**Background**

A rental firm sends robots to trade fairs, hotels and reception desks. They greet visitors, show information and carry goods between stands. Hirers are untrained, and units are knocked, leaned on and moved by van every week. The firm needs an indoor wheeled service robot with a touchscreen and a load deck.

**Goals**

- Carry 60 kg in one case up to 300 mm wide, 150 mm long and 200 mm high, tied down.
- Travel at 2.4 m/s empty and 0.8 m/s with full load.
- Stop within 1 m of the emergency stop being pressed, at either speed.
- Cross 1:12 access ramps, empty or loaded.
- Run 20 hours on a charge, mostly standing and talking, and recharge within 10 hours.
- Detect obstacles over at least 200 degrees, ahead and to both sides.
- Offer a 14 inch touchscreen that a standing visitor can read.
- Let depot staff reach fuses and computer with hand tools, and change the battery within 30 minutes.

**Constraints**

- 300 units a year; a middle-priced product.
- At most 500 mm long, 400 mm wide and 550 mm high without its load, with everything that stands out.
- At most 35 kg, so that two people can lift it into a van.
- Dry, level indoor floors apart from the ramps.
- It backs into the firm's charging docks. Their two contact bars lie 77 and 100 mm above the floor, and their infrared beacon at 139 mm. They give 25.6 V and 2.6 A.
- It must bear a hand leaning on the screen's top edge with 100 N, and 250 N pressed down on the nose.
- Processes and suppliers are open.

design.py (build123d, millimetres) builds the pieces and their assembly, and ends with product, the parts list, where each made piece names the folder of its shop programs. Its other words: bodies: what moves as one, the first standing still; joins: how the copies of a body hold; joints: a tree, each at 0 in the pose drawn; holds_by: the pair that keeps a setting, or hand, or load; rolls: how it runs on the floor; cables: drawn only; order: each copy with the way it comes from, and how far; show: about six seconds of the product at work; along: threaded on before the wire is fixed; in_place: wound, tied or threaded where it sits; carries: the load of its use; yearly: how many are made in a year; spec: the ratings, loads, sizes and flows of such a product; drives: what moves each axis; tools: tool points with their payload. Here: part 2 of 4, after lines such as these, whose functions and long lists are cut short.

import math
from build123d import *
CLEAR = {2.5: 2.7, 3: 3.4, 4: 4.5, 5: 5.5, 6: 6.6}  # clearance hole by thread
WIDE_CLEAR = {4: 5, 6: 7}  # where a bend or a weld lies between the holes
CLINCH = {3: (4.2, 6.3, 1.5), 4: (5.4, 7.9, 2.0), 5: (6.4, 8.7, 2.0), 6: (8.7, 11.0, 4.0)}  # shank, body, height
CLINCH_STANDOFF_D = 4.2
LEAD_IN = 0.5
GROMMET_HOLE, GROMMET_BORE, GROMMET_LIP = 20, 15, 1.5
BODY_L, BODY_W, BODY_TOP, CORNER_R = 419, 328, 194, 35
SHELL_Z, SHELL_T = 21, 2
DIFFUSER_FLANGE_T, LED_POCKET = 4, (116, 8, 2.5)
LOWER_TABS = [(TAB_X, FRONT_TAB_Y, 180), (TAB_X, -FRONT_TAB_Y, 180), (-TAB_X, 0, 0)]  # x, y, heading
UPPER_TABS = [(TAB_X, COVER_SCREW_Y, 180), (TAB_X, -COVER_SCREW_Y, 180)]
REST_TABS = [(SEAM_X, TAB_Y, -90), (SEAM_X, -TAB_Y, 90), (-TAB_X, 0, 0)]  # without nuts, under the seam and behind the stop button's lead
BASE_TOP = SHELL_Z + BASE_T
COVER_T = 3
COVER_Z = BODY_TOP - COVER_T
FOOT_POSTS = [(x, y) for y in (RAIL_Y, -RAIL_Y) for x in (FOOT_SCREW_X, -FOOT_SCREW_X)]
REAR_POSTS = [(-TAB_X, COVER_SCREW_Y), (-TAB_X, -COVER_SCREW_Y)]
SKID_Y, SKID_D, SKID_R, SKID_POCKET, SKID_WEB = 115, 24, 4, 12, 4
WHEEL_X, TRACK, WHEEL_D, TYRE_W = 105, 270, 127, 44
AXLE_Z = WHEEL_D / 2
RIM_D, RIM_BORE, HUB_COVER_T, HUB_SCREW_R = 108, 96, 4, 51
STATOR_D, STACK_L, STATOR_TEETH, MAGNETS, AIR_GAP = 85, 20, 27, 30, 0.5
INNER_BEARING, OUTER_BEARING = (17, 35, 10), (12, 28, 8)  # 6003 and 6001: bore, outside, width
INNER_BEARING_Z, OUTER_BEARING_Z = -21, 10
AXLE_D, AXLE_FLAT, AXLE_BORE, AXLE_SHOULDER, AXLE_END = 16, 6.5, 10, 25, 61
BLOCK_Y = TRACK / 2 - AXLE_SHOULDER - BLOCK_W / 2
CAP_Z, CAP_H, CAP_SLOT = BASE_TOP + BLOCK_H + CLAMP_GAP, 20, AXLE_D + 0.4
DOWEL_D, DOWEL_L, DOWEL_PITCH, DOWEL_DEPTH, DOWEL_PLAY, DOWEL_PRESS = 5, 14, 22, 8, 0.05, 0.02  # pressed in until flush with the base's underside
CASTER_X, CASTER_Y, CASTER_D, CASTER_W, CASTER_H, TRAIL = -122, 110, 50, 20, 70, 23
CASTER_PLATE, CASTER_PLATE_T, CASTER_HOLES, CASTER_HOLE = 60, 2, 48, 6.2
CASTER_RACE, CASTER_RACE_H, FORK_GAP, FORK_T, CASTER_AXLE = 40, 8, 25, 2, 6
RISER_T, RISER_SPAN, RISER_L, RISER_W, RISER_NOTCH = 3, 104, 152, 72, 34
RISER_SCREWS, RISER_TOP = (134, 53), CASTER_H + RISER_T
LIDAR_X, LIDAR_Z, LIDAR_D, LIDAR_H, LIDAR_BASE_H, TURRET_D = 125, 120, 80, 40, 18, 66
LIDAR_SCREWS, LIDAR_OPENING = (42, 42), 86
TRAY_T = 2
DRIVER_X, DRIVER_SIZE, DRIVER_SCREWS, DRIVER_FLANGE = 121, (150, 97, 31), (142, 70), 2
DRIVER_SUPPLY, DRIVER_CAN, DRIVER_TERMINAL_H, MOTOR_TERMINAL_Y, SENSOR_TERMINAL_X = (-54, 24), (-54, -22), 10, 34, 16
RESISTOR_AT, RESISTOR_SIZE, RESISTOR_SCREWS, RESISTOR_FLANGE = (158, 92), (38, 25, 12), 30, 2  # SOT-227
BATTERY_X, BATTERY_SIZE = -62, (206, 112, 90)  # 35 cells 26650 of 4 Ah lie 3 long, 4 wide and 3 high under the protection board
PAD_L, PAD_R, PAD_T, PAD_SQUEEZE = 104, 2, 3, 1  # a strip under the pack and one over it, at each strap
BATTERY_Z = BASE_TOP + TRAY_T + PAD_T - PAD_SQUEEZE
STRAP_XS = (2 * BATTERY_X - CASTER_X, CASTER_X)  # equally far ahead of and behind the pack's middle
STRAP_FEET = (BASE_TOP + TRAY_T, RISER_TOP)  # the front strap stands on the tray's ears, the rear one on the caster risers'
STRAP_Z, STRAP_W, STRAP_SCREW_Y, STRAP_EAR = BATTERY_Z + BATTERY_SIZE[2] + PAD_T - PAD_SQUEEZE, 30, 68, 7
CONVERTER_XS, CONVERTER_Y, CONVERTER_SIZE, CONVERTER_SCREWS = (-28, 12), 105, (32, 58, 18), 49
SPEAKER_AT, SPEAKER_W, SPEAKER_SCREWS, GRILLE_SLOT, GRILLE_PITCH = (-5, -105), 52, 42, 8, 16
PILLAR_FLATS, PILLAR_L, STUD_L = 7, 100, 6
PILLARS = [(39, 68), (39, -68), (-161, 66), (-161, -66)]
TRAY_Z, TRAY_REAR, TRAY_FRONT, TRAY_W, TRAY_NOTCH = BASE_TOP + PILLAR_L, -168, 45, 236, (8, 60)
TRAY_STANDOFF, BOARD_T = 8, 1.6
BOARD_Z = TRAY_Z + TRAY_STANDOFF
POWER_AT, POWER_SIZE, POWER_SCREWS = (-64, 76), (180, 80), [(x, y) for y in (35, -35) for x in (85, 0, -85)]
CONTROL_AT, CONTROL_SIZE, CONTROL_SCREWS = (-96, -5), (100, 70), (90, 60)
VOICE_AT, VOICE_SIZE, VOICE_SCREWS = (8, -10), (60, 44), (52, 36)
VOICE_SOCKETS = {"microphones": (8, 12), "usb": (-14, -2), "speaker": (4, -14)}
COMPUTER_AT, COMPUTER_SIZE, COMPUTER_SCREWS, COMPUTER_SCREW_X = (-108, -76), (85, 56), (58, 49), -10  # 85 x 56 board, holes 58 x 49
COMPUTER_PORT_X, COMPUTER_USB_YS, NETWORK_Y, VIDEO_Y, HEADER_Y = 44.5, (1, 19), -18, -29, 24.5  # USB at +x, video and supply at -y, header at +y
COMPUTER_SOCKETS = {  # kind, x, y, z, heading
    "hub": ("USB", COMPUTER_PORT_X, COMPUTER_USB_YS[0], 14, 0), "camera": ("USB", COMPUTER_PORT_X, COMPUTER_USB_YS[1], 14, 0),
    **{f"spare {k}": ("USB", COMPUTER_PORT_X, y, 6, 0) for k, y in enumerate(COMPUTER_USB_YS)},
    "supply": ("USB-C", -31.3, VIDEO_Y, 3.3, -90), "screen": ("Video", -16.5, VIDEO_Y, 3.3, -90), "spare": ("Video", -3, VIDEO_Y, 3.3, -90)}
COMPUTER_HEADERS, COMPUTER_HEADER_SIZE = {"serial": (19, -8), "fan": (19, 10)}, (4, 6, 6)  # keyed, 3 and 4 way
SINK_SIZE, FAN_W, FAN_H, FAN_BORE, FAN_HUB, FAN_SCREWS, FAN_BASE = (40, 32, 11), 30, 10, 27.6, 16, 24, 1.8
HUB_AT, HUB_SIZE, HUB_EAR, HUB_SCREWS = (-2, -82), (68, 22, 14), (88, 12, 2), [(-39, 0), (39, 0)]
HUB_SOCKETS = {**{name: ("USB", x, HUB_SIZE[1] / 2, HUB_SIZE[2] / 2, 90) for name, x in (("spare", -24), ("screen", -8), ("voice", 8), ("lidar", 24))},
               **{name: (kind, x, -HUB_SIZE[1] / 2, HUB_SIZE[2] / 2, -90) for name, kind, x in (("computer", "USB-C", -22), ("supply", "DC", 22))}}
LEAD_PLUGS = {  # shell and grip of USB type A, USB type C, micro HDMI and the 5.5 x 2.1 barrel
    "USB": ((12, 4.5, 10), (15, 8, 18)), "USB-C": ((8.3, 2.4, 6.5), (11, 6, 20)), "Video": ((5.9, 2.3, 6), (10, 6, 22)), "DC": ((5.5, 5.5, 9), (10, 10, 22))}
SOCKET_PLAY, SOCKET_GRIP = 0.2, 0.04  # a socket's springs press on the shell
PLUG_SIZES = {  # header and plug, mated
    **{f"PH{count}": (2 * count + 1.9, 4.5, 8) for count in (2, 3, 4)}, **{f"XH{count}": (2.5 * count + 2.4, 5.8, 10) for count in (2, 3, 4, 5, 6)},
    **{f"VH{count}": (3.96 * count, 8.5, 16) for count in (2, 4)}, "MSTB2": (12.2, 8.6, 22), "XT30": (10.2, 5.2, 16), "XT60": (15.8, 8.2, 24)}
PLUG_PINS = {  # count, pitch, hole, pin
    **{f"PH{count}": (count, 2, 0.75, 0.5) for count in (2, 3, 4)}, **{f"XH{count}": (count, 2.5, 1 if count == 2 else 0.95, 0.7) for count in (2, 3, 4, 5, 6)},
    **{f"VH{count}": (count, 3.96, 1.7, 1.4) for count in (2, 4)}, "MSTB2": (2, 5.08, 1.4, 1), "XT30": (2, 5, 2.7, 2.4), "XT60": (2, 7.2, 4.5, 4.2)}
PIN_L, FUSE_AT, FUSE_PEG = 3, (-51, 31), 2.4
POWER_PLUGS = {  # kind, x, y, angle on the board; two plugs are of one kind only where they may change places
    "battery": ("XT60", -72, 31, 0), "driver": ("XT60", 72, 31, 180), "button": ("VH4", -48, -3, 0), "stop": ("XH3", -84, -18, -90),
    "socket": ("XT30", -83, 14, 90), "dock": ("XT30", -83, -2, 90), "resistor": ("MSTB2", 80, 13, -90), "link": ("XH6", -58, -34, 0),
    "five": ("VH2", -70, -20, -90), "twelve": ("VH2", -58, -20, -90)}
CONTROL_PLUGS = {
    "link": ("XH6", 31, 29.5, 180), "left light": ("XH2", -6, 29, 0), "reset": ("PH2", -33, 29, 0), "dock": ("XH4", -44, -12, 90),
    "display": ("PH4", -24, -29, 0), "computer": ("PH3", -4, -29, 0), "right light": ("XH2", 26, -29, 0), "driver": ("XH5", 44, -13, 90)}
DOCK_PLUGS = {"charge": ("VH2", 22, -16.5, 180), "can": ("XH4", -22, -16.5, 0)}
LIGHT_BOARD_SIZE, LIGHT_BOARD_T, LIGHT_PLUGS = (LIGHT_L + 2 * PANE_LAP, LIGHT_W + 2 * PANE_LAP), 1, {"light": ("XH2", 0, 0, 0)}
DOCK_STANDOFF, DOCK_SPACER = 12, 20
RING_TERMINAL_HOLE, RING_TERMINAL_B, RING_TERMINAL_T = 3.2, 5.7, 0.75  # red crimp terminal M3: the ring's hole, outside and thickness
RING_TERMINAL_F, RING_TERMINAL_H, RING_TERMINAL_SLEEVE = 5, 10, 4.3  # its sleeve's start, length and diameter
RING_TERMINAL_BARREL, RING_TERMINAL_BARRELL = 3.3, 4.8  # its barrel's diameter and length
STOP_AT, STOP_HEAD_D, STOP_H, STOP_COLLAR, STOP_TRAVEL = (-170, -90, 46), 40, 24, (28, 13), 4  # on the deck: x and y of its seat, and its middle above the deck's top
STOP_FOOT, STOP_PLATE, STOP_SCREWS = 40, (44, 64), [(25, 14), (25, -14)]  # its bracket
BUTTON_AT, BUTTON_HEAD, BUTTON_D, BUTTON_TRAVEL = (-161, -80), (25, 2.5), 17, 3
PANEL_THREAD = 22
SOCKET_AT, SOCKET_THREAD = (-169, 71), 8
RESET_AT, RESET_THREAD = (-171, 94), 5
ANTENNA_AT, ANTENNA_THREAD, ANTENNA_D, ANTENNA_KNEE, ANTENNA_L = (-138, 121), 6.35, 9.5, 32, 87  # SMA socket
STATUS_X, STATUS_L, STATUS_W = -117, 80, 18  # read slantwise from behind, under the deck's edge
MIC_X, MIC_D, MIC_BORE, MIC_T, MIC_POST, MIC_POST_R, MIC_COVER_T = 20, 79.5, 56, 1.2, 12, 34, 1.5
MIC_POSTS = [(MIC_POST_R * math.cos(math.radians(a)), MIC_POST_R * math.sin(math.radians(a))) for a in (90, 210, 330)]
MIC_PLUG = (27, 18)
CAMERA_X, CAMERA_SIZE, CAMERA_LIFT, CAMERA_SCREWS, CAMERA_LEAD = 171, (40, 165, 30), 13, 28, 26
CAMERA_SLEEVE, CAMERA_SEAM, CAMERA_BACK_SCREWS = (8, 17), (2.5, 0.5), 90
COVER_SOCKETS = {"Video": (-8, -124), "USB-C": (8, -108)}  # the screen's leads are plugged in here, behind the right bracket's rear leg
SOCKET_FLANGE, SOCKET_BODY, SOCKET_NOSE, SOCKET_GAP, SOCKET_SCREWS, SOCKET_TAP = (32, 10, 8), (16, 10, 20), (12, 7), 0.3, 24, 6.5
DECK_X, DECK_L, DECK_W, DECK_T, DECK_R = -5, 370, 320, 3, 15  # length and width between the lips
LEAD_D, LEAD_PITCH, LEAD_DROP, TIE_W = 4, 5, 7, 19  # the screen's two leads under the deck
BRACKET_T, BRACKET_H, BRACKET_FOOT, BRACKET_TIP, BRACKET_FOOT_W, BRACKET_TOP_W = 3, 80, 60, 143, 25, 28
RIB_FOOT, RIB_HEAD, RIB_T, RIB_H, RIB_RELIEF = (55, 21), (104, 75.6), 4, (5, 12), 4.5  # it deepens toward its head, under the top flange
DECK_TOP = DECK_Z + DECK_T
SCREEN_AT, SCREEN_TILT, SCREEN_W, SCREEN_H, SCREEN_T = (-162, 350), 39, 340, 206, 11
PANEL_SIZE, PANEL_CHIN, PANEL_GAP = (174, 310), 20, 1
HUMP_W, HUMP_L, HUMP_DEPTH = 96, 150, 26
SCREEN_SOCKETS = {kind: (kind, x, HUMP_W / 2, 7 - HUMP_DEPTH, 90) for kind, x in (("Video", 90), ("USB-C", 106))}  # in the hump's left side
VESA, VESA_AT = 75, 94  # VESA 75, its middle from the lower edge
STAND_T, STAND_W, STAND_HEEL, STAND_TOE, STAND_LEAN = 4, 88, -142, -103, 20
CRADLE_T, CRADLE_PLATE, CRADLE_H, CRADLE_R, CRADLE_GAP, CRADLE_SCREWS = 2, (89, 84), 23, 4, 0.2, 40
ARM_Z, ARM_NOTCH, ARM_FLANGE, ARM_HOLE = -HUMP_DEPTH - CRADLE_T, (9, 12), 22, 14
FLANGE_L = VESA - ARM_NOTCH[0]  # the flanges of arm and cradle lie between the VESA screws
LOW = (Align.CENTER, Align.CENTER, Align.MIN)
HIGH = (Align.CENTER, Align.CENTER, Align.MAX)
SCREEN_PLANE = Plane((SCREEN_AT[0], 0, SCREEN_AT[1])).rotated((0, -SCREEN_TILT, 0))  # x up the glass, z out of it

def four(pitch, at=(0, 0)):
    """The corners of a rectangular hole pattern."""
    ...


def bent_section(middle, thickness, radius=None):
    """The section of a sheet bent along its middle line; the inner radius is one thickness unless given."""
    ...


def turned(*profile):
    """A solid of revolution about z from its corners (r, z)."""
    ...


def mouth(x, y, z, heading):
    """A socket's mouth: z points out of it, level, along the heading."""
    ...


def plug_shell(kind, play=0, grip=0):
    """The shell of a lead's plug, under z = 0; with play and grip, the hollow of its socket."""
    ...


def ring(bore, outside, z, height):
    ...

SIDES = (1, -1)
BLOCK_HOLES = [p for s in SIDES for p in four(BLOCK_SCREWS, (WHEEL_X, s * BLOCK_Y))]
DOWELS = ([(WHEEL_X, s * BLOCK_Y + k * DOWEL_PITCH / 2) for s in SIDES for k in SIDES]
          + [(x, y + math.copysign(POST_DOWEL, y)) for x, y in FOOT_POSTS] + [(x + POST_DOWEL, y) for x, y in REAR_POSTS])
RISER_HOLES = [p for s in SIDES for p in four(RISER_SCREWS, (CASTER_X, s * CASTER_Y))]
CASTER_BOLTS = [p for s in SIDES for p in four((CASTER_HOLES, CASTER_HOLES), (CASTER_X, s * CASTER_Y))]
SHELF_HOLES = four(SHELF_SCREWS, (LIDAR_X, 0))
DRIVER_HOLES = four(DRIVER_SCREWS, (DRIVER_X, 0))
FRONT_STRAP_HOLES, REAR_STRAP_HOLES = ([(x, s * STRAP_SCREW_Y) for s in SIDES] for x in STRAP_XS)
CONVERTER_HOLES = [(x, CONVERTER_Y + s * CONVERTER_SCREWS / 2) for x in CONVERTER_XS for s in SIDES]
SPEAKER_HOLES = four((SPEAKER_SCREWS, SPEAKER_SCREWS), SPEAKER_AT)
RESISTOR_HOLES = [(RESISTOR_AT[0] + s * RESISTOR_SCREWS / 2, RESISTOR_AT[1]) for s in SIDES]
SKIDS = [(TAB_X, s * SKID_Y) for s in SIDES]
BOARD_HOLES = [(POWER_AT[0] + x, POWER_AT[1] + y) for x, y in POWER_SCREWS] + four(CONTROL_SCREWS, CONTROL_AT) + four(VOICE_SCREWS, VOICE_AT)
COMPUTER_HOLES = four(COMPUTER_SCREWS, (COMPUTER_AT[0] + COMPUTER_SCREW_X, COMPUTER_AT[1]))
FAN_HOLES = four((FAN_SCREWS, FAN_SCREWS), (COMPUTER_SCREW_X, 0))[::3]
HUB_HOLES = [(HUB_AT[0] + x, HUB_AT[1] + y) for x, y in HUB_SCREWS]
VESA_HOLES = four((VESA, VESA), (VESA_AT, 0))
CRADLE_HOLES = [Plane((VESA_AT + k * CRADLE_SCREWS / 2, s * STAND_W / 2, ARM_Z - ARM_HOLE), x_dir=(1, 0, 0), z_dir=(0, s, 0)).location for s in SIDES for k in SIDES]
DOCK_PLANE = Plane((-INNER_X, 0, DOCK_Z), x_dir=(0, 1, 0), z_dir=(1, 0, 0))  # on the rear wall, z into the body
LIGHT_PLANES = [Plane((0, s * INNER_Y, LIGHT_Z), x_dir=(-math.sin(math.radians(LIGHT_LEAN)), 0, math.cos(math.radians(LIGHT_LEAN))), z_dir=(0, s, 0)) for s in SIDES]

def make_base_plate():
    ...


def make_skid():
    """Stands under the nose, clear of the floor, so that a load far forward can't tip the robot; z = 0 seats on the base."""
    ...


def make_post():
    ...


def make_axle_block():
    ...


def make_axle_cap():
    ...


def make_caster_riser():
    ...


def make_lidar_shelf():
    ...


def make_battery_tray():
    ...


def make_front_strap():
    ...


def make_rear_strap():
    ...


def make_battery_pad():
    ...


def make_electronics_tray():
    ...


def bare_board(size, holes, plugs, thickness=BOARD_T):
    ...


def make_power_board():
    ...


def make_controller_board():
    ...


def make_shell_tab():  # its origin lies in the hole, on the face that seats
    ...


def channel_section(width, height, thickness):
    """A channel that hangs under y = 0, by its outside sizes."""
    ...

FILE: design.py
def make_screen_cradle():  # it is screwed to the screen on the bench, and then to the stand from both sides
    with BuildPart() as cradle:
        section = channel_section(STAND_W + 2 * (CRADLE_GAP + CRADLE_T), CRADLE_H, CRADLE_T)
        extrude(Plane((VESA_AT, 0, -HUMP_DEPTH), (0, 1, 0), (1, 0, 0)) * section, amount=FLANGE_L / 2, both=True)
        fillet(cradle.edges().filter_by(Axis.Y).group_by(Axis.Z)[0], CRADLE_R)
        with BuildSketch(Plane.XY.offset(ARM_Z)), Locations((VESA_AT, 0)):
            RectangleRounded(*CRADLE_PLATE, CRADLE_R)
        extrude(amount=CRADLE_T)
        with Locations(*VESA_HOLES):
            Hole(CLEAR[4] / 2)
        with Locations(*CRADLE_HOLES):
            Cylinder(WIDE_CLEAR[4] / 2, CRADLE_GAP + CRADLE_T, align=LOW, mode=Mode.SUBTRACT)
    return cradle.part


def make_stop_bracket():
    """Holds the emergency stop above the deck's rear lip; z = 0 is the deck's top, x = 0 the face that the button seats on."""
    (width, height), mid = STOP_PLATE, COVER_T / 2  # as thick as the covers, for the panel nut
    with BuildPart() as bracket:
        extrude(Plane.XZ * bent_section([(STOP_FOOT, mid), (mid, mid), (mid, height)], COVER_T), amount=width / 2, both=True)
        fillet(bracket.edges().filter_by(Axis.X).group_by(Axis.Z)[-1], 6)
        fillet(bracket.edges().filter_by(Axis.Z).group_by(Axis.X)[-1], 6)
        with BuildSketch(Plane.YZ), Locations((0, STOP_AT[2])):
            Circle((PANEL_THREAD + 0.3) / 2)
        extrude(amount=COVER_T, mode=Mode.SUBTRACT)
        with Locations(*STOP_SCREWS):
            Hole(CLINCH[4][0] / 2)
    return bracket.part


# ==== Bought: hub motor. z runs along the axle, outward from the middle of the tyre

def make_hub_tyre():
    with BuildPart() as tyre:
        add(ring(RIM_D, WHEEL_D, -TYRE_W / 2, TYRE_W))
        fillet(tyre.edges().filter_by(GeomType.CIRCLE).sort_by(SortBy.RADIUS)[-2:], 6)
        for z in (-13, -6, 4, 11):  # tread grooves
            add(ring(WHEEL_D - 3, WHEEL_D + 2, z, 2), mode=Mode.SUBTRACT)
    return tyre.part


def make_hub_rotor_shell():
    mouth, face, seat = HUB_COVER_T - TYRE_W / 2, TYRE_W / 2, OUTER_BEARING[1] / 2
    floor = OUTER_BEARING_Z + OUTER_BEARING[2]
    with BuildPart() as shell:
        add(turned((0, face), (RIM_D / 2, face), (RIM_D / 2, mouth), (RIM_BORE / 2, mouth), (RIM_BORE / 2, floor), (seat + 4, floor), (seat + 4, OUTER_BEARING_Z),
                   (seat, OUTER_BEARING_Z), (seat, floor), (seat - 2, floor), (seat - 2, floor + 1), (0, floor + 1)))
        with Locations((0, 0, floor)), PolarLocations((seat + 3 + RIM_BORE / 2) / 2, 6):
            Box(RIM_BORE / 2 - seat - 2, 2, 3, align=HIGH)  # ribs
        with Locations((0, 0, mouth)), PolarLocations(HUB_SCREW_R, 6):
            Cylinder(1.5, 8, align=LOW, mode=Mode.SUBTRACT)
    return shell.part


def make_hub_cover():
    face, back, seat, end = -TYRE_W / 2, HUB_COVER_T - TYRE_W / 2, INNER_BEARING[1] / 2, INNER_BEARING_Z + INNER_BEARING[2]
    with BuildPart() as cover:
        add(turned((seat - 2, face), (RIM_D / 2, face), (RIM_D / 2, back), (RIM_BORE / 2, back), (RIM_BORE / 2, back + 2), (RIM_BORE / 2 - 2, back + 2), (RIM_BORE / 2 - 2, back),
                   (seat + 4, back), (seat + 4, end), (seat, end), (seat, INNER_BEARING_Z), (seat - 2, INNER_BEARING_Z)))
        with Locations(Plane.XY.offset(face).rotated((180, 0, 0))), PolarLocations(HUB_SCREW_R, 6):
            CounterSinkHole(1.5, 2.5, HUB_COVER_T, 90)
    return cover.part


def make_hub_cover_screws():
    with BuildPart() as screws:
        with Locations((0, 0, -TYRE_W / 2)), PolarLocations(HUB_SCREW_R, 6):
            add(turned((0, 0), (2.5, 0), (1.5, 1), (1.5, 10), (0, 10)))
    return screws.part


def make_hub_magnet_ring():
    face = STATOR_D / 2 + AIR_GAP
    with BuildPart() as magnets:
        with BuildSketch():
            Circle(face + 2.5)
            Circle(face, mode=Mode.SUBTRACT)
            with PolarLocations(face + 1, MAGNETS):
                Rectangle(4, 0.8, mode=Mode.SUBTRACT)
        extrude(amount=STACK_L / 2, both=True)
        add(ring(2 * face + 5, RIM_BORE, -STACK_L / 2, STACK_L))  # steel yoke
    return magnets.part


def make_hub_stator():
    with BuildPart() as stator:
        with BuildSketch():
            Circle(STATOR_D / 2)
            Circle(STATOR_D / 2 - 2, mode=Mode.SUBTRACT)
            with PolarLocations(STATOR_D / 2 - 1, STATOR_TEETH, 180 / STATOR_TEETH):
                Rectangle(4, 2, mode=Mode.SUBTRACT)  # slot mouths
            with PolarLocations(34.5, STATOR_TEETH):
                Rectangle(13, 3.4)  # teeth
            Circle(29)
            Circle(24, mode=Mode.SUBTRACT)
        extrude(amount=STACK_L / 2, both=True)
        add(ring(20, 48, -2, 6))  # web to the axle
    return stator.part


def make_hub_windings():
    with BuildPart() as coil:
        with BuildSketch(Plane.YZ.offset(30)):
            RectangleRounded(6.6, STACK_L + 8, 2)
            Rectangle(3.4, STACK_L, mode=Mode.SUBTRACT)
        extrude(amount=10)
    with BuildPart() as windings:
        with PolarLocations(0, STATOR_TEETH):
            add(coil.part)
    return windings.part


def make_hub_hall_board():
    with BuildPart() as board:
        with BuildSketch(Plane.XY.offset(-STACK_L / 2 - 4)):
            SlotArc(CenterArc((0, 0), 36, 225, 90), 11)
        extrude(amount=-1.2)
    return board.part


def make_hub_encoder_board():
    with BuildPart() as board:
        add(ring(21, 46, -3.6, 1.6))
        with Locations((19, 0, -3.6)):
            Box(5, 5, 1.6, align=HIGH)
    return board.part


def make_hub_encoder_ring():
    return ring(INNER_BEARING[1], INNER_BEARING[1] + 8, INNER_BEARING_Z + INNER_BEARING[2], 5)


def make_hub_axle():
    inner_end, tip = INNER_BEARING_Z + INNER_BEARING[2], OUTER_BEARING_Z + OUTER_BEARING[2]
    with BuildPart() as axle:
        add(turned((AXLE_BORE / 2, -AXLE_END), (AXLE_D / 2 - LEAD_IN, -AXLE_END), (AXLE_D / 2, LEAD_IN - AXLE_END), (AXLE_D / 2, -AXLE_SHOULDER),
                   (INNER_BEARING[0] / 2, -AXLE_SHOULDER), (INNER_BEARING[0] / 2, inner_end), (10, inner_end), (10, OUTER_BEARING_Z - 2), (7.5, OUTER_BEARING_Z),
                   (OUTER_BEARING[0] / 2, OUTER_BEARING_Z), (OUTER_BEARING[0] / 2, tip), (0, tip), (0, -4), (AXLE_BORE / 2, -4)))
        with Locations((0, AXLE_FLAT, -AXLE_SHOULDER)):
            Box(AXLE_D, AXLE_D, AXLE_END, align=(Align.CENTER, Align.MIN, Align.MAX), mode=Mode.SUBTRACT)
        with Locations(Plane.XZ), Locations((0, -7.5)):
            Cylinder(3, AXLE_D, align=LOW, mode=Mode.SUBTRACT)  # the leads come out to the stator
    return axle.part


def make_bearing_ring(size, z, outer):
    bore, outside, width = size
    race = bore + 0.32 * (outside - bore)
    return ring(race + 0.2, outside, z, width) if outer else ring(bore, race, z, width)


# ==== Bought: swivel caster; z = 0 is the plate's top

def make_caster_plate():
    crown = CASTER_PLATE_T + CASTER_RACE_H + FORK_T
    with BuildPart() as plate:
        with BuildSketch():
            RectangleRounded(CASTER_PLATE, CASTER_PLATE, 5)
            with GridLocations(CASTER_HOLES, CASTER_HOLES, 2, 2):
                Circle(CASTER_HOLE / 2, mode=Mode.SUBTRACT)
        extrude(amount=-CASTER_PLATE_T)
        add(turned((0, -CASTER_PLATE_T), (14.5, -CASTER_PLATE_T), (18.5, -5.6), (4, -5.6), (4, -crown - 0.2), (5.8, -crown - 0.2), (3.6, -crown - 2), (0, -crown - 2)))  # upper race and king pin
    return plate.part


def make_caster_fork():
    top, axle = -CASTER_PLATE_T - CASTER_RACE_H, CASTER_D / 2 - CASTER_H
    with BuildPart() as fork:
        leg = (FORK_GAP + FORK_T) / 2
        extrude(Plane.YZ * bent_section([(-leg, -CASTER_H), (-leg, top - FORK_T / 2), (leg, top - FORK_T / 2), (leg, -CASTER_H)], FORK_T, 3), amount=CASTER_D, both=True)
        with BuildSketch(Plane.XZ):
            with Locations((-TRAIL, axle)):
                Circle(8)
            Polygon((CASTER_RACE / 2, top), (-CASTER_RACE / 2, top), (-TRAIL - 8, axle), (-TRAIL + 5, axle - 6), (CASTER_RACE / 2, top - CASTER_RACE_H), align=None)
        extrude(amount=CASTER_D, both=True, mode=Mode.INTERSECT)
        add(turned((0, top), (CASTER_RACE / 2, top), (18.5, top + 4), (0, top + 4)))  # lower race
        Hole(4.1)
        with Locations(Plane.XZ), Locations((-TRAIL, axle)):
            Cylinder(CASTER_AXLE / 2, FORK_GAP + 2 * FORK_T)
        for side in SIDES:  # bolt head and nut
            with BuildSketch(Plane((-TRAIL, side * (FORK_GAP / 2 + FORK_T), axle), (1, 0, 0), (0, side, 0))):
                RegularPolygon(5, 6, major_radius=False)
            extrude(amount=4)
    return fork.part


def make_caster_wheel():
    with BuildPart() as wheel:
        Cylinder(CASTER_D / 2, CASTER_W)
        fillet(wheel.edges().filter_by(GeomType.CIRCLE), 5)
        for z in (-CASTER_W / 2, CASTER_W / 2 - 4):
            add(ring(15, 33, z, 4), mode=Mode.SUBTRACT)
        Cylinder(7.5, FORK_GAP - 0.4)
        Hole(CASTER_AXLE / 2 + 0.1)
    return wheel.part


# ==== Bought: sensors and screen

def make_lidar_base():
    with BuildPart() as base:
        Cylinder(LIDAR_D / 2, LIDAR_BASE_H, align=LOW)
        chamfer(base.edges().group_by(Axis.Z)[-1], 2)
        Cylinder(6, LIDAR_BASE_H + 10, align=LOW)  # spindle
        with GridLocations(*LIDAR_SCREWS, 2, 2):
            Cylinder(1.5, 8, align=LOW, mode=Mode.SUBTRACT)
    return base.part


def make_lidar_turret():
    with BuildPart() as turret:
        add(turned((0, LIDAR_H), (TURRET_D / 2 - 2, LIDAR_H), (TURRET_D / 2, LIDAR_H - 2), (TURRET_D / 2, LIDAR_BASE_H + 0.3), (6.05, LIDAR_BASE_H + 0.3),
                   (6.05, LIDAR_BASE_H + 10.1), (0, LIDAR_BASE_H + 10.1)))
        with Locations(Plane.YZ.offset(TURRET_D / 2)), Locations((0, (LIDAR_BASE_H + LIDAR_H) / 2)), GridLocations(16, 0, 2, 1):
            Hole(5.5, 5)  # sender and receiver
    return turret.part


def case_screw_head():
    """What a flush cross-head screw leaves hollow in a case's face."""
    with BuildPart() as hollow:
        add(ring(4.6, 5.6, -0.6, 0.6))
        Box(2.6, 0.7, 2)
        Box(0.7, 2.6, 2)
    return hollow.part


def make_depth_camera():
    depth, width, height = CAMERA_SIZE
    with BuildPart() as camera:
        with BuildSketch(Plane.YZ):
            with Locations((0, CAMERA_LIFT + height / 2)):
                RectangleRounded(width, height, 8)
        extrude(amount=depth / 2, both=True)
        fillet(camera.edges().group_by(Axis.X)[0] + camera.edges().group_by(Axis.X)[-1], 2.5)
        with Locations(Plane.YZ.offset(depth / 2)), Locations(*[(y, CAMERA_LIFT + height / 2) for y in (-37, -12, 38)]):
            Hole(5.5, 1.5)  # depth camera, colour camera and projector
        with Locations((0, 0, CAMERA_LIFT + height / 2)), GridLocations(0, width, 1, 2):
            Box(depth, 2 * CAMERA_SEAM[1], CAMERA_SEAM[0], mode=Mode.SUBTRACT)  # seam along each end
        with Locations(*[Plane((-depth / 2, s * CAMERA_BACK_SCREWS / 2, CAMERA_LIFT + height / 2), z_dir=(-1, 0, 0)) for s in SIDES]):
            add(case_screw_head(), mode=Mode.SUBTRACT)
        with Locations(Plane((-depth / 2, 0, CAMERA_LEAD), z_dir=(-1, 0, 0))):
            Cone(CAMERA_SLEEVE[0] / 2, CAMERA_SLEEVE[0] / 2 - 1, CAMERA_SLEEVE[1], align=LOW)  # the lead's sleeve
        with BuildSketch():
            RectangleRounded(depth, 76, 16)
        extrude(amount=4)  # foot
        with Locations((0, 0, CAMERA_LIFT)):
            Box(24, 56, 5, align=HIGH)  # tilt saddle
        with GridLocations(0, CAMERA_SCREWS, 1, 2):
            Box(14, 9, CAMERA_LIFT, align=LOW)
            Cylinder(1.5, 7, align=LOW, mode=Mode.SUBTRACT)
    return camera.part


def make_microphone_ring():
    with BuildPart() as board:
        add(ring(MIC_BORE, MIC_D, 0, MIC_T))
        with Locations(*MIC_POSTS):
            Hole(1.6)
        with PolarLocations(MIC_POST_R, 6):
            Box(3, 4, 1, align=HIGH)  # microphones
        with Locations(MIC_PLUG):
            Box(6, 20, 6, rotation=(0, 0, math.degrees(math.atan2(*MIC_PLUG[::-1]))), align=HIGH)
    return board.part


def make_touchscreen_case():
    """x runs up the glass from the lower edge, z out of it."""
    with BuildPart() as case:
        Box(SCREEN_H, SCREEN_W, SCREEN_T, align=(Align.MIN, Align.CENTER, Align.MAX))
        fillet(case.edges().filter_by(Axis.Z), 1.5)
        Box(HUMP_L, HUMP_W, HUMP_DEPTH, align=(Align.MIN, Align.CENTER, Align.MAX))
        with Locations((PANEL_CHIN + PANEL_SIZE[0] / 2, 0)):
            Box(PANEL_SIZE[0] + 2 * PANEL_GAP, PANEL_SIZE[1] + 2 * PANEL_GAP, 1.5, align=HIGH, mode=Mode.SUBTRACT)
        with Locations((0, 0, -HUMP_DEPTH)), Locations(*VESA_HOLES):
            Cylinder(2, 9, align=LOW, mode=Mode.SUBTRACT)
        for kind, *place in SCREEN_SOCKETS.values():
            with Locations(mouth(*place)):
                add(plug_shell(kind, SOCKET_PLAY, SOCKET_GRIP), mode=Mode.SUBTRACT)
        rim = [Plane((x, s * SCREEN_W / 2, -SCREEN_T / 2), z_dir=(0, s, 0)) for s in SIDES for x in (11, SCREEN_H / 2, SCREEN_H - 11)]
        chin = [Plane((0, s * y, z), z_dir=(-1, 0, 0)) for s in SIDES for y, z in ((SCREEN_W / 2 - 16, -SCREEN_T / 2), (HUMP_W / 2 - 9, 6 - HUMP_DEPTH))]
        with Locations(*rim, *chin):
            add(case_screw_head(), mode=Mode.SUBTRACT)
    return case.part


def make_touchscreen_glass():
    with BuildPart() as glass:
        with Locations((PANEL_CHIN + PANEL_SIZE[0] / 2, 0)):
            Box(*PANEL_SIZE, 1.5, align=HIGH)
    return glass.part


def make_status_display():
    with BuildPart() as display:
        Box(STATUS_L - 4, STATUS_W + 2, 3.5, align=HIGH)
        with Locations((STATUS_L / 2 - 12, 0, -3.5)):
            Box(5, 10, 4, align=HIGH)  # its socket
    return display.part


# ==== Bought: electrics

def make_battery():
    with BuildPart() as battery:
        Box(*BATTERY_SIZE, align=LOW)
        fillet(battery.edges(), 4)
    return battery.part


def make_motor_driver():
    length, width, height = DRIVER_SIZE
    with BuildPart() as driver:
        Box(length, width, DRIVER_FLANGE, align=LOW)
        Box(length - 20, width, height, align=LOW)
        with Locations((45, 0, height)), GridLocations(0, 8, 1, 11):
            Box(40, 5, 8, align=HIGH, mode=Mode.SUBTRACT)  # fins
        with GridLocations(*DRIVER_SCREWS, 2, 2):
            Hole(CLEAR[4] / 2)
    return driver.part


def make_driver_terminals():
    with BuildPart() as terminals:
        with Locations((0, 0, DRIVER_SIZE[2])):
            with Locations(DRIVER_SUPPLY, DRIVER_CAN):
                Box(10, 16, DRIVER_TERMINAL_H, align=LOW)
            with Locations(*[(x, s * (MOTOR_TERMINAL_Y - 5)) for x in (WHEEL_X - DRIVER_X, SENSOR_TERMINAL_X) for s in SIDES]):
                Box(16, 10, DRIVER_TERMINAL_H, align=LOW)
    return terminals.part


def make_brake_resistor():
    length, width, height = RESISTOR_SIZE
    with BuildPart() as resistor:
        with BuildSketch():
            RectangleRounded(length, width, 4)
            with GridLocations(RESISTOR_SCREWS, 0, 2, 1):
                Circle(CLEAR[4] / 2, mode=Mode.SUBTRACT)
        extrude(amount=RESISTOR_FLANGE)
        Box(RESISTOR_SCREWS - 9, width, height - 2, align=LOW)
        with GridLocations(0, width / 2, 1, 2):
            Cylinder(3.5, height, align=LOW)  # terminals
    return resistor.part


def make_converter():
    width, length, height = CONVERTER_SIZE
    with BuildPart() as converter:
        Box(width, length - 18, height, align=LOW)
        with GridLocations(width, 5, 2, 7):
            Box(6, 2.5, 2 * height, mode=Mode.SUBTRACT)  # fins
        with BuildSketch():
            SlotOverall(length, 10, rotation=90)
        extrude(amount=2)
        with GridLocations(0, CONVERTER_SCREWS, 1, 2):
            Hole(CLEAR[4] / 2)
    return converter.part


def make_loudspeaker():
    with BuildPart() as speaker:
        with BuildSketch():
            RectangleRounded(SPEAKER_W, SPEAKER_W, 5)
            Circle(21, mode=Mode.SUBTRACT)
            with GridLocations(SPEAKER_SCREWS, SPEAKER_SCREWS, 2, 2):
                Circle(CLEAR[4] / 2, mode=Mode.SUBTRACT)
        extrude(amount=2)
        add(turned((0, 10), (8, 13), (21, 2), (23, 2), (20, 18), (20, 30), (0, 30)))  # cone, basket and magnet
    return speaker.part


def make_computer():
    with BuildPart() as computer:
        with BuildSketch():
            RectangleRounded(*COMPUTER_SIZE, 3)
            with Locations(*four(COMPUTER_SCREWS, (COMPUTER_SCREW_X, 0))):
                Circle(CLEAR[2.5] / 2, mode=Mode.SUBTRACT)
        extrude(amount=BOARD_T)
        with Locations((COMPUTER_SCREW_X, HEADER_Y, BOARD_T)):
            Box(50, 5, 8.5, align=LOW)  # 40-pin header
    return computer.part


def make_computer_heat_sink():
    length, width, height = SINK_SIZE
    with BuildPart() as sink:
        with Locations((COMPUTER_SCREW_X, 0, BOARD_T)):
            Box(length, width, 3, align=LOW)
            with GridLocations(4, 0, 10, 1):
                Box(1.6, width, height, align=LOW)
        with Locations((0, 0, BOARD_T + height)), Locations(*FAN_HOLES):
            Cylinder(3.5, height, align=HIGH)
            Hole(1.5, 6)  # M3
    return sink.part


def make_fan_frame():
    with BuildPart() as frame:
        with BuildSketch():
            RectangleRounded(FAN_W, FAN_W, 2.5)
            Circle(FAN_BORE / 2, mode=Mode.SUBTRACT)
            with GridLocations(FAN_SCREWS, FAN_SCREWS, 2, 2):
                Circle(3.2 / 2, mode=Mode.SUBTRACT)
        extrude(amount=FAN_H)
        with BuildSketch():  # the motor's base on three struts
            Circle(FAN_HUB / 2)
            with PolarLocations(FAN_BORE / 4 + 0.5, 3):
                Rectangle(FAN_BORE / 2, 3)
        extrude(amount=FAN_BASE)
        Cylinder(3, FAN_H - 2, align=LOW)  # spindle
    return frame.part


def make_fan_rotor():
    low, high = FAN_BASE + 0.3, FAN_H - 0.5
    with BuildPart() as rotor:
        with Locations((0, 0, (low + high) / 2)):
            with PolarLocations((FAN_HUB + FAN_BORE) / 4 - 1, 7):
                Box((FAN_BORE - FAN_HUB) / 2 + 2, 8, 0.8, rotation=(45, 0, 0))  # blades, flat
            Cylinder(FAN_BORE / 2 - 0.5, high - low, mode=Mode.INTERSECT)
            Cylinder(FAN_HUB / 2, high - low)
        Cylinder(3.05, FAN_H - 1.9, align=LOW, mode=Mode.SUBTRACT)
    return rotor.part


def make_computer_sockets():
    with BuildPart() as metal:
        with Locations((COMPUTER_PORT_X, 0, BOARD_T)):
            with Locations(*[(0, y) for y in COMPUTER_USB_YS]):
                Box(17, 14.5, 16, align=(Align.MAX, Align.CENTER, Align.MIN))
            with Locations((0, NETWORK_Y)):
                Box(21, 16, 13.5, align=(Align.MAX, Align.CENTER, Align.MIN))
        with Locations((0, 0, BOARD_T)), Locations(*COMPUTER_HEADERS.values()):
            Box(*COMPUTER_HEADER_SIZE, align=LOW)
        for kind, *place in COMPUTER_SOCKETS.values():
            with Locations(mouth(*place)):
                if kind != "USB":
                    Box(LEAD_PLUGS[kind][0][0] + 1, 2 * (place[2] - BOARD_T), 7.5, align=HIGH)
                add(plug_shell(kind, SOCKET_PLAY, SOCKET_GRIP), mode=Mode.SUBTRACT)
    return metal.part


def make_voice_board():
    with BuildPart() as board:
        add(bare_board(VOICE_SIZE, four(VOICE_SCREWS), {}))
        with Locations((0, 0, BOARD_T)):
            with Locations(*VOICE_SOCKETS.values()):
                Box(*PLUG_SIZES["XH4"], align=LOW)
            with Locations((8, -1)):
                Box(14, 14, 1.5, align=LOW)
    return board.part


def make_usb_hub():
    with BuildPart() as hub:
        Box(*HUB_SIZE, align=LOW)
        Box(*HUB_EAR, align=LOW)
        with Locations(*HUB_SCREWS):
            Hole(CLEAR[3] / 2)
        for kind, *place in HUB_SOCKETS.values():
            with Locations(mouth(*place)):
                add(plug_shell(kind, SOCKET_PLAY, SOCKET_GRIP), mode=Mode.SUBTRACT)
    return hub.part


def make_lead_plug(kind):
    width, height, length = LEAD_PLUGS[kind][1]
    with BuildPart() as plug:
        if kind == "DC":
            Cylinder(width / 2, length, align=LOW)
        else:
            Box(width, height, length, align=LOW)
            fillet(plug.edges().filter_by(Axis.Z), 2)
        add(plug_shell(kind))
    return plug.part


def make_plug(kind):
    """A board's header with the keyed plug in it."""
    (length, width, height), (count, pitch, _, pin) = PLUG_SIZES[kind], PLUG_PINS[kind]
    with BuildPart() as plug:
        Box(length, width, 0.7 * height, align=LOW)
        chamfer(plug.edges().filter_by(Axis.Z).group_by(Axis.X)[0], width / 6)  # key
        Box(length - 1.6, width - 1.6, height, align=LOW)
        with GridLocations(pitch, 0, count, 1):
            Cylinder(pin / 2, PIN_L, align=HIGH)
    return plug.part


# ==== Bought: panel parts; z = 0 is the cover's top

def make_panel_nut(thread, flats, height, z=-COVER_T):
    with BuildPart() as nut:
        with BuildSketch(Plane.XY.offset(z)):
            RegularPolygon(flats / 2, 6, major_radius=False)
            Circle(thread / 2, mode=Mode.SUBTRACT)
        extrude(amount=-height)
    return nut.part


def make_stop_button_body():
    collar, rise = STOP_COLLAR[0] / 2, STOP_COLLAR[1]
    with BuildPart() as body:
        add(turned((0, 4), (12.1, 4), (12.1, rise), (collar - 1, rise), (collar - 1, 2.5), (collar, 2), (collar, 0), (PANEL_THREAD / 2, 0), (PANEL_THREAD / 2, -14),
                   (10, -14), (10, -34), (0, -34)))
    return body.part


def make_stop_button_head():
    rim, under = STOP_HEAD_D / 2, STOP_COLLAR[1] + STOP_TRAVEL
    with BuildPart() as head:
        with Locations((0, 0, under)):
            Cylinder(rim, STOP_H - under, align=LOW)
        fillet(head.edges().group_by(Axis.Z)[-1], 3.5)
        fillet(head.edges().group_by(Axis.Z)[0], 2.5)
        with Locations((0, 0, under)):
            Cylinder(12, 8.5, align=HIGH)  # slides in the collar
        with BuildSketch(Plane.XY.offset(STOP_H)):  # arrows: twist to release
            for angle in (0, 120, 240):
                SlotArc(CenterArc((0, 0), 12, angle, 70), 1.6)
            with PolarLocations(12, 3):
                RegularPolygon(2.6, 3, rotation=-90)
        extrude(amount=-0.5, mode=Mode.SUBTRACT)
    return head.part


def make_power_button_body():
    rim, rise = BUTTON_HEAD[0] / 2, BUTTON_HEAD[1]
    with BuildPart() as body:
        add(turned((0, -BUTTON_TRAVEL), (BUTTON_D / 2 + 0.1, -BUTTON_TRAVEL), (BUTTON_D / 2 + 0.1, rise), (rim - 1, rise), (rim, rise - 1), (rim, 0), (PANEL_THREAD / 2, 0),
                   (PANEL_THREAD / 2, -16), (10, -16), (10, -30), (0, -30)))
        with Locations((0, 0, -30)), GridLocations(0, 5.5, 1, 2):
            Box(2.8, 0.5, 7, align=HIGH)  # tabs
    return body.part


def make_power_button_cap():
    with BuildPart() as cap:
        Cylinder(BUTTON_D / 2, BUTTON_HEAD[1] + 0.3, align=LOW)
        fillet(cap.edges().group_by(Axis.Z)[-1], 0.3)
    return cap.part


def make_charge_socket():
    """4.0 x 1.7 barrel socket with its dust cap on."""
    with BuildPart() as socket:
        add(turned((0, 6), (5, 6), (6, 5), (6, 0), (SOCKET_THREAD / 2, 0), (SOCKET_THREAD / 2, -12), (0, -12)))
        with Locations(Rot(0, 0, -40)), Locations((9, 0)):
            Box(11, 6, 5, align=LOW)  # the cap's strap
        with Locations((0, 0, -12)), GridLocations(0, 3, 1, 2):
            Box(2.2, 0.4, 5, align=HIGH)
    return socket.part


def make_cover_socket(kind):
    """The flanged end of an extension lead; its nose stands in a window of the cover."""
    with BuildPart() as socket:
        with BuildSketch():
            RectangleRounded(*SOCKET_NOSE, 2)
        extrude(amount=-COVER_T)
        for length, width, depth in (SOCKET_FLANGE, SOCKET_BODY):
            with BuildSketch(Plane.XY.offset(-COVER_T)):
                SlotOverall(length, width)
            extrude(amount=-depth)
        add(plug_shell(kind, SOCKET_PLAY, SOCKET_GRIP), mode=Mode.SUBTRACT)
        with Locations((0, 0, -COVER_T)), GridLocations(SOCKET_SCREWS, 0, 2, 1):
            Hole(1.5, SOCKET_TAP)  # M3
    return socket.part


def make_reset_button():
    return turned((0, 2.5), (1.8, 2.5), (1.8, 1.5), (3, 1.5), (3.5, 1), (3.5, 0), (RESET_THREAD / 2, 0), (RESET_THREAD / 2, -14), (0, -14))


def make_antenna_socket():
    with BuildPart() as socket:
        add(turned((0, 9), (ANTENNA_THREAD / 2, 9), (ANTENNA_THREAD / 2, -COVER_T), (1.5, -COVER_T), (1.5, -11), (0, -11)))
        with BuildSketch(Plane.XY.offset(-COVER_T)):
            RegularPolygon(4, 6, major_radius=False)
        extrude(amount=-2)
    return socket.part

def make_antenna():
    r = ANTENNA_D / 2
    with BuildPart() as antenna:
        add(turned((0, 9), (ANTENNA_THREAD / 2, 9), (ANTENNA_THREAD / 2, 4.5), (r, 4.5), (r, 15), (r - 0.4, 15.4), (r - 0.4, 26), (3, 26), (3, ANTENNA_KNEE), (0, ANTENNA_KNEE)))
        with BuildSketch(Plane.XY.offset(ANTENNA_KNEE)) as rod:  # folded level
            Polygon((r + 1, 0), (r + 1, r), (-ANTENNA_L, r - 0.8), (-ANTENNA_L, 0), align=None)
            fillet(rod.vertices().sort_by(Axis.Y)[-2:], 3)
        revolve(axis=Axis((0, 0, ANTENNA_KNEE), (1, 0, 0)))
    return antenna.part


def make_grommet(panel):
    with BuildPart() as grommet:
        with Locations((0, 0, 1), (0, 0, -panel - 1)):
            Cylinder(GROMMET_HOLE / 2 + GROMMET_LIP, 2)
        fillet(grommet.edges(), 0.8)
        Cylinder(GROMMET_HOLE / 2, panel, align=HIGH)  # the groove that the panel sits in
        Hole(GROMMET_BORE / 2)
        fillet(grommet.edges().filter_by(GeomType.CIRCLE).filter_by(lambda e: abs(e.radius - GROMMET_BORE / 2) < 0.01), 0.4)
    return grommet.part


def make_tie_mount():
    """An adhesive mount with its tie drawn round two leads; it hangs under z = 0, and the leads run along x."""
    with BuildPart() as mount:
        with BuildSketch():
            RectangleRounded(TIE_W, TIE_W, 2)
        extrude(amount=-1.5)
        Box(8, 8, 4.5, align=HIGH)
        with BuildSketch(Plane.YZ), Locations((0, -LEAD_DROP)):
            SlotCenterToCenter(LEAD_PITCH, LEAD_D + 2.4)
            SlotCenterToCenter(LEAD_PITCH, LEAD_D + 0.2, mode=Mode.SUBTRACT)
        extrude(amount=1.8, both=True)
    return mount.part


# ==== Standard fasteners

def make_screw(standard, d, length):
    head, height, key = {"ISO4762": {4: (7, 4, 3), 6: (10, 6, 5)}, "ISO7380": {4: (7.6, 2.2, 2.5), 5: (9.5, 2.75, 3), 6: (10.5, 3.3, 4)}, "ISO7045": {2.5: (5, 2.1, 1.5), 3: (5.6, 2.4, 2)}}[standard][d]
    with BuildPart() as screw:
        with BuildSketch(Plane.XZ):
            with BuildLine():
                edge, crown = {"ISO4762": (0.9, 0.45), "ISO7380": (0.15, 0.25), "ISO7045": (0.45, 0.29)}[standard]
                Polyline((crown * head, height), (0, height), (0, -length), (0.39 * d, -length), (d / 2, 0.11 * d - length), (d / 2, 0), (head / 2, 0), (head / 2, edge * height))
                RadiusArc((head / 2, edge * height), (crown * head, height), -0.6 * head)
            make_face()
        revolve(axis=Axis.Z)
        with BuildSketch(Plane.XY.offset(height)):
            RegularPolygon(key / 2, 6, major_radius=False)
        extrude(amount=-0.55 * height, mode=Mode.SUBTRACT)
    return screw.part


def make_countersunk_screw(d, length):
    head = 2.24 * d
    with BuildPart() as screw:
        add(turned((0, 0), (head / 2, 0), (d / 2, (d - head) / 2), (d / 2, 0.11 * d - length), (0.39 * d, -length), (0, -length)))
        with BuildSketch():
            RegularPolygon(1.25, 6, major_radius=False)
        extrude(amount=-1.5, mode=Mode.SUBTRACT)
    return screw.part


def make_tapping_screw(d, length):
    with BuildPart() as screw:
        add(turned((0, 2.4), (1.6, 2.4), (2.75, 1.1), (2.75, 0), (d / 2, 0), (d / 2, 0.8 * d - length), (0.1 * d, -length), (0, -length)))
        with Locations((0, 0, 2.4)), PolarLocations(0, 2, angular_range=180):
            Box(3, 0.7, 1.5, align=HIGH, mode=Mode.SUBTRACT)  # cross recess
    return screw.part


def make_ring_terminal_terminal():
    with BuildPart() as terminal:
        with BuildSketch():
            Circle(RING_TERMINAL_B / 2)
            with Locations((RING_TERMINAL_F / 2 - 0.1, 0)):
                Rectangle(RING_TERMINAL_F - 0.2, 0.85 * RING_TERMINAL_BARREL)  # the neck, which runs into the barrel
            Circle(RING_TERMINAL_HOLE / 2, mode=Mode.SUBTRACT)
        extrude(amount=RING_TERMINAL_T)
        with BuildSketch(Plane.YZ.offset(RING_TERMINAL_F - 0.8)):
            with Locations((0, RING_TERMINAL_BARREL / 2)):
                Circle(RING_TERMINAL_BARREL / 2)
                Circle(RING_TERMINAL_BARREL / 2 - RING_TERMINAL_T, mode=Mode.SUBTRACT)
        extrude(amount=RING_TERMINAL_BARRELL)
    return terminal.part


def make_ring_terminal_sleeve():
    with BuildPart() as sleeve:
        with BuildSketch(Plane.YZ.offset(RING_TERMINAL_F)):
            with Locations((0, RING_TERMINAL_BARREL / 2)):
                Circle(RING_TERMINAL_SLEEVE / 2)
                Circle(RING_TERMINAL_BARREL / 2 + 0.03, mode=Mode.SUBTRACT)
        extrude(amount=RING_TERMINAL_H)
        fillet(sleeve.edges().filter_by(GeomType.CIRCLE).group_by(Axis.X)[-1].sort_by(SortBy.RADIUS)[-1], 0.2)
    return sleeve.part


def make_hexagon(d, flats, height, stud=0, collar=0):
    """A nut or a standoff; with a stud below, or a lock nut's collar above."""
    with BuildPart() as hexagon:
        with BuildSketch():
            RegularPolygon(flats / 2, 6, major_radius=False)
        extrude(amount=height)
        if collar:
            Cylinder(0.46 * flats, height + collar, align=LOW)
        with Locations((0, 0, height + collar)):
            Hole(d / 2, 2 * d + 1 if stud else height + collar)
        if stud:
            Cylinder(d / 2, stud, align=HIGH)
    return hexagon.part


def make_clinch_nut(d):
    shank, body, height = CLINCH[d]
    return turned((d / 2, -0.9), (shank / 2, -0.9), (shank / 2, 0), (body / 2, 0), (body / 2, height), (d / 2, height))


def make_pin(d, length):
    return turned((0, 0), (d / 2 - LEAD_IN, 0), (d / 2, LEAD_IN), (d / 2, length - LEAD_IN), (d / 2 - LEAD_IN, length), (0, length))


def make_weld_stud():
    return turned((0, 0), (2.75, 0), (2.75, 1), (2, 1), (2, 7.6), (1.6, 8), (0, 8))


def make_flange_nut():
    with BuildPart() as nut:
        add(make_hexagon(4, 7, 4.6))
        add(ring(4, 10, 0, 1))
    return nut.part


# ==== Places

def up(points, z, on=Location()):
    return [on * Pos(*p[:2], z) for p in points]


def down(points, z, on=Location()):
    return [place * Rot(180, 0, 0) for place in up(points, z, on)]


HUBS = [Plane((WHEEL_X, s * TRACK / 2, AXLE_Z), x_dir=(-s, 0, 0), z_dir=(0, s, 0)).location for s in SIDES]
CASTERS = [(CASTER_X, s * CASTER_Y) for s in SIDES]
DOCK, SCREEN = DOCK_PLANE.location, SCREEN_PLANE.location
STOP = Plane((*STOP_AT[:2], DECK_TOP + STOP_AT[2]), x_dir=(0, 1, 0), z_dir=(-1, 0, 0)).location  # faces the rear
LIGHT_BOARDS = [p.location * Pos(0, 0, -DIFFUSER_FLANGE_T - LIGHT_BOARD_T) for p in LIGHT_PLANES]
COMPUTER, HUB = Pos(*COMPUTER_AT, BOARD_Z), Pos(*HUB_AT, TRAY_Z + TRAY_T)
FAN = COMPUTER * Pos(COMPUTER_SCREW_X, 0, BOARD_T + SINK_SIZE[2])
HOSTS = {"Computer": "Computer sockets-1", "Hub": "USB hub-1", "Screen": "Touchscreen case-1", **{kind: f"{kind} socket-1" for kind in COVER_SOCKETS}}
PORTS = {(host, name): (kind, on * mouth(*place)) for host, on, sockets in (("Computer", COMPUTER, COMPUTER_SOCKETS), ("Hub", HUB, HUB_SOCKETS), ("Screen", SCREEN, SCREEN_SOCKETS))
         for name, (kind, *place) in sockets.items() if not name.startswith("spare")}
PORTS |= {(kind, "cover"): (kind, Pos(*at, BODY_TOP)) for kind, at in COVER_SOCKETS.items()}
PLUGS = {(board, name): (kind, face * Pos(x, y) * Rot(0, 0, angle))
         for board, face, plugs in (("Power board-1", Pos(*POWER_AT, BOARD_Z + BOARD_T), POWER_PLUGS), ("Controller board-1", Pos(*CONTROL_AT, BOARD_Z + BOARD_T), CONTROL_PLUGS),
                                    ("Charging board-1", DOCK * Pos(0, 0, DOCK_STANDOFF + BOARD_T), DOCK_PLUGS),
                                    *[(f"Light board-{k + 1}", place * Rot(180, 0, 0), LIGHT_PLUGS) for k, place in enumerate(LIGHT_BOARDS)])
         for name, (kind, x, y, angle) in plugs.items()}
RIBS = [Plane((end * RIB_FOOT[0], s * (DECK_W / 2 - BRACKET_T), BODY_TOP + RIB_FOOT[1]),
              x_dir=(run := Vector(end * (RIB_HEAD[0] - RIB_FOOT[0]), 0, RIB_HEAD[1] - RIB_FOOT[1])), z_dir=run.cross(Vector(0, -s, 0))).location for s in SIDES for end in SIDES]


def plug_places(kind):
    return [place for k, place in (PLUGS | PORTS).values() if k == kind]


def headed(places, z):
    return [Pos(x, y, z) * Rot(0, 0, heading) for x, y, heading in places]


def copies(piece, places):
    return [place * piece for place in places]


if __name__ == "__main__":
    base_screw, button_m6, button_m4 = make_screw("ISO4762", 6, 20), make_screw("ISO7380", 6, 16), make_screw("ISO7380", 4, 10)
    cap_m6, short_m6 = make_screw("ISO4762", 6, 16), make_screw("ISO7380", 6, 10)
    short_m3, long_m3 = make_screw("ISO7045", 3, 6), make_screw("ISO7045", 3, 8)
    clinch_m4, clinch_m6, converter, tab, tie_mount = make_clinch_nut(4), make_clinch_nut(6), make_converter(), make_shell_tab(), make_tie_mount()
    lower_tabs = headed(LOWER_TABS, BASE_TOP)
    upper_tabs, rest_tabs = ([place * Rot(180, 0, 0) for place in headed(tabs, COVER_Z)] for tabs in (UPPER_TABS, REST_TABS))
    stop, button, socket, reset = STOP, *up([BUTTON_AT, SOCKET_AT, RESET_AT], BODY_TOP)
    mic_z = BODY_TOP + MIC_POST

    assembly = Compound(children=[
        Pos(0, 0, SHELL_Z) * make_base_plate(),  # Base plate-1
        *copies(make_pin(DOWEL_D, DOWEL_L), up(DOWELS, SHELL_Z)),  # Dowel
        *copies(make_skid(), down(SKIDS, SHELL_Z)),  # Skid
        *copies(short_m6, down(SKIDS, SHELL_Z - SKID_WEB)),  # Skid screw
        *copies(make_axle_block(), up([(WHEEL_X, s * BLOCK_Y) for s in SIDES], BASE_TOP)),  # Axle block
        *copies(base_screw, down(BLOCK_HOLES, SHELL_Z)),  # Block screw
        *copies(make_axle_cap(), up([(WHEEL_X, s * BLOCK_Y) for s in SIDES], CAP_Z)),  # Axle cap
        *copies(make_screw("ISO4762", 6, 35), up(BLOCK_HOLES, CAP_Z + CAP_H)),  # Axle cap screw
        *copies(make_hub_axle(), HUBS),  # Hub motor axle
        *copies(make_hub_stator(), HUBS),  # Hub motor stator
        *copies(make_hub_windings(), HUBS),  # Hub motor windings
        *copies(make_hub_hall_board(), HUBS),  # Hub motor Hall board
        *copies(make_hub_encoder_board(), HUBS),  # Hub motor encoder
        *copies(make_bearing_ring(INNER_BEARING, INNER_BEARING_Z, False), HUBS),  # Hub bearing 6003 inner ring
        *copies(make_bearing_ring(OUTER_BEARING, OUTER_BEARING_Z, False), HUBS),  # Hub bearing 6001 inner ring
        *copies(make_bearing_ring(INNER_BEARING, INNER_BEARING_Z, True), HUBS),  # Hub bearing 6003 outer ring
        *copies(make_bearing_ring(OUTER_BEARING, OUTER_BEARING_Z, True), HUBS),  # Hub bearing 6001 outer ring
        *copies(make_hub_magnet_ring(), HUBS),  # Hub motor rotor magnets
        *copies(make_hub_rotor_shell(), HUBS),  # Hub motor rotor shell
        *copies(make_hub_cover(), HUBS),  # Hub motor cover
        *copies(make_hub_cover_screws(), HUBS),  # Hub motor cover screws
        *copies(make_hub_encoder_ring(), HUBS),  # Hub motor encoder ring
        *copies(make_hub_tyre(), HUBS),  # Tyre
        *copies(make_caster_riser(), headed([(*CASTERS[0], 0), (*CASTERS[1], 180)], BASE_TOP)),  # Caster riser
        *copies(clinch_m6, up(RISER_HOLES, BASE_TOP + RISER_T)),  # Riser nut
        *copies(clinch_m6, up(CASTER_BOLTS, RISER_TOP)),  # Caster nut
        *copies(clinch_m4, down(REAR_STRAP_HOLES, CASTER_H)),  # Strap nut
        *copies(cap_m6, down(RISER_HOLES, SHELL_Z)),  # Riser screw
        *copies(make_caster_plate(), up(CASTERS, CASTER_H)),  # Caster plate
        *copies(make_caster_fork(), up(CASTERS, CASTER_H)),  # Caster fork
        *copies(make_caster_wheel(), [Pos(x - TRAIL, y, CASTER_D / 2) * Rot(90, 0, 0) for x, y in CASTERS]),  # Caster wheel
        *copies(short_m6, down(CASTER_BOLTS, CASTER_H - CASTER_PLATE_T)),  # Caster screw
        *copies(make_post(), up(FOOT_POSTS + REAR_POSTS, BASE_TOP)),  # Post
        *copies(base_screw, down(FOOT_POSTS + REAR_POSTS, SHELL_Z)),  # Post screw
        Pos(DRIVER_X, 0, BASE_TOP) * make_motor_driver(),  # Motor driver-1
        Pos(DRIVER_X, 0, BASE_TOP) * make_driver_terminals(),  # Motor driver terminals-1
        *copies(button_m4, up(DRIVER_HOLES, BASE_TOP + DRIVER_FLANGE)),  # Driver screw
        Pos(*RESISTOR_AT, BASE_TOP) * make_brake_resistor(),  # Brake resistor-1
        *copies(button_m4, up(RESISTOR_HOLES, BASE_TOP + RESISTOR_FLANGE)),  # Resistor screw
        Pos(CONVERTER_XS[0], CONVERTER_Y, BASE_TOP) * converter,  # Converter 5 V-1
        Pos(CONVERTER_XS[1], CONVERTER_Y, BASE_TOP) * converter,  # Converter 12 V-1
        *copies(button_m4, up(CONVERTER_HOLES, BASE_TOP + 2)),  # Converter screw
        Pos(*SPEAKER_AT, BASE_TOP) * make_loudspeaker(),  # Loudspeaker-1
        *copies(button_m4, up(SPEAKER_HOLES, BASE_TOP + 2)),  # Loudspeaker screw
        Pos(LIDAR_X, 0, BASE_TOP) * make_lidar_shelf(),  # Lidar shelf-1
        *copies(button_m4, up(SHELF_HOLES, BASE_TOP + TRAY_T)),  # Shelf screw
        Pos(LIDAR_X, 0, LIDAR_Z) * make_lidar_base(),  # Lidar base-1
        Pos(LIDAR_X, 0, LIDAR_Z) * make_lidar_turret(),  # Lidar turret-1
        *copies(long_m3, down(four(LIDAR_SCREWS, (LIDAR_X, 0)), LIDAR_Z - TRAY_T)),  # Lidar screw
        Pos(BATTERY_X, 0, BASE_TOP) * make_battery_tray(),  # Battery tray-1
        *copies(make_battery_pad(), [Pos(x, 0, z) for z in (BASE_TOP + TRAY_T, STRAP_Z - PAD_T) for x in STRAP_XS]),  # Battery pad
        Pos(BATTERY_X, 0, BATTERY_Z) * make_battery(),  # Battery-1
        Pos(STRAP_XS[0], 0, STRAP_FEET[0]) * make_front_strap(),  # Front strap-1
        Pos(STRAP_XS[1], 0, STRAP_FEET[1]) * make_rear_strap(),  # Rear strap-1
        *copies(button_m4, up(FRONT_STRAP_HOLES, STRAP_FEET[0] + TRAY_T) + up(REAR_STRAP_HOLES, STRAP_FEET[1] + TRAY_T)),  # Strap screw
        *copies(make_hexagon(4, PILLAR_FLATS, PILLAR_L, stud=STUD_L), up(PILLARS, BASE_TOP)),  # Pillar
        Pos(0, 0, TRAY_Z) * make_electronics_tray(),  # Electronics tray-1
        *copies(button_m4, up(PILLARS, TRAY_Z + TRAY_T)),  # Tray screw
        *copies(ring(3, CLINCH_STANDOFF_D, 0, TRAY_STANDOFF), up(BOARD_HOLES, TRAY_Z)),  # Board standoff
        *copies(ring(2.5, CLINCH_STANDOFF_D, 0, TRAY_STANDOFF), up(COMPUTER_HOLES, TRAY_Z)),  # Computer standoff
        *copies(make_clinch_nut(3), down(HUB_HOLES, TRAY_Z)),  # Hub nut
        Pos(*POWER_AT, BOARD_Z) * make_power_board(),  # Power board-1
        Pos(*CONTROL_AT, BOARD_Z) * make_controller_board(),  # Controller board-1
        Pos(*VOICE_AT, BOARD_Z) * make_voice_board(),  # Voice board-1
        *copies(short_m3, up(BOARD_HOLES, BOARD_Z + BOARD_T)),  # Board screw
        COMPUTER * make_computer(),  # Computer-1
        COMPUTER * make_computer_heat_sink(),  # Computer heat sink-1
        COMPUTER * make_computer_sockets(),  # Computer sockets-1
        *copies(make_screw("ISO7045", 2.5, 6), up(COMPUTER_HOLES, BOARD_Z + BOARD_T)),  # Computer screw
        FAN * make_fan_frame(),  # Fan frame-1
        FAN * make_fan_rotor(),  # Fan rotor-1
        *copies(make_screw("ISO7045", 3, 14), up(FAN_HOLES, BOARD_T + SINK_SIZE[2] + FAN_H, COMPUTER)),  # Fan screw
        HUB * make_usb_hub(),  # USB hub-1
        *copies(short_m3, up(HUB_HOLES, TRAY_Z + TRAY_T + HUB_EAR[2])),  # Hub screw
        *copies(make_lead_plug("USB"), plug_places("USB")),  # USB plug
        *copies(make_lead_plug("USB-C"), plug_places("USB-C")),  # USB-C plug
        *copies(make_lead_plug("Video"), plug_places("Video")),  # Video plug
        *copies(make_lead_plug("DC"), plug_places("DC")),  # DC plug
        *copies(make_plug("PH2"), plug_places("PH2")),  # PH2 plug
        *copies(make_plug("PH3"), plug_places("PH3")),  # PH3 plug
        *copies(make_plug("PH4"), plug_places("PH4")),  # PH4 plug
        *copies(make_plug("XH2"), plug_places("XH2")),  # XH2 plug
        *copies(make_plug("XH3"), plug_places("XH3")),  # XH3 plug
        *copies(make_plug("XH4"), plug_places("XH4")),  # XH4 plug
        *copies(make_plug("XH5"), plug_places("XH5")),  # XH5 plug
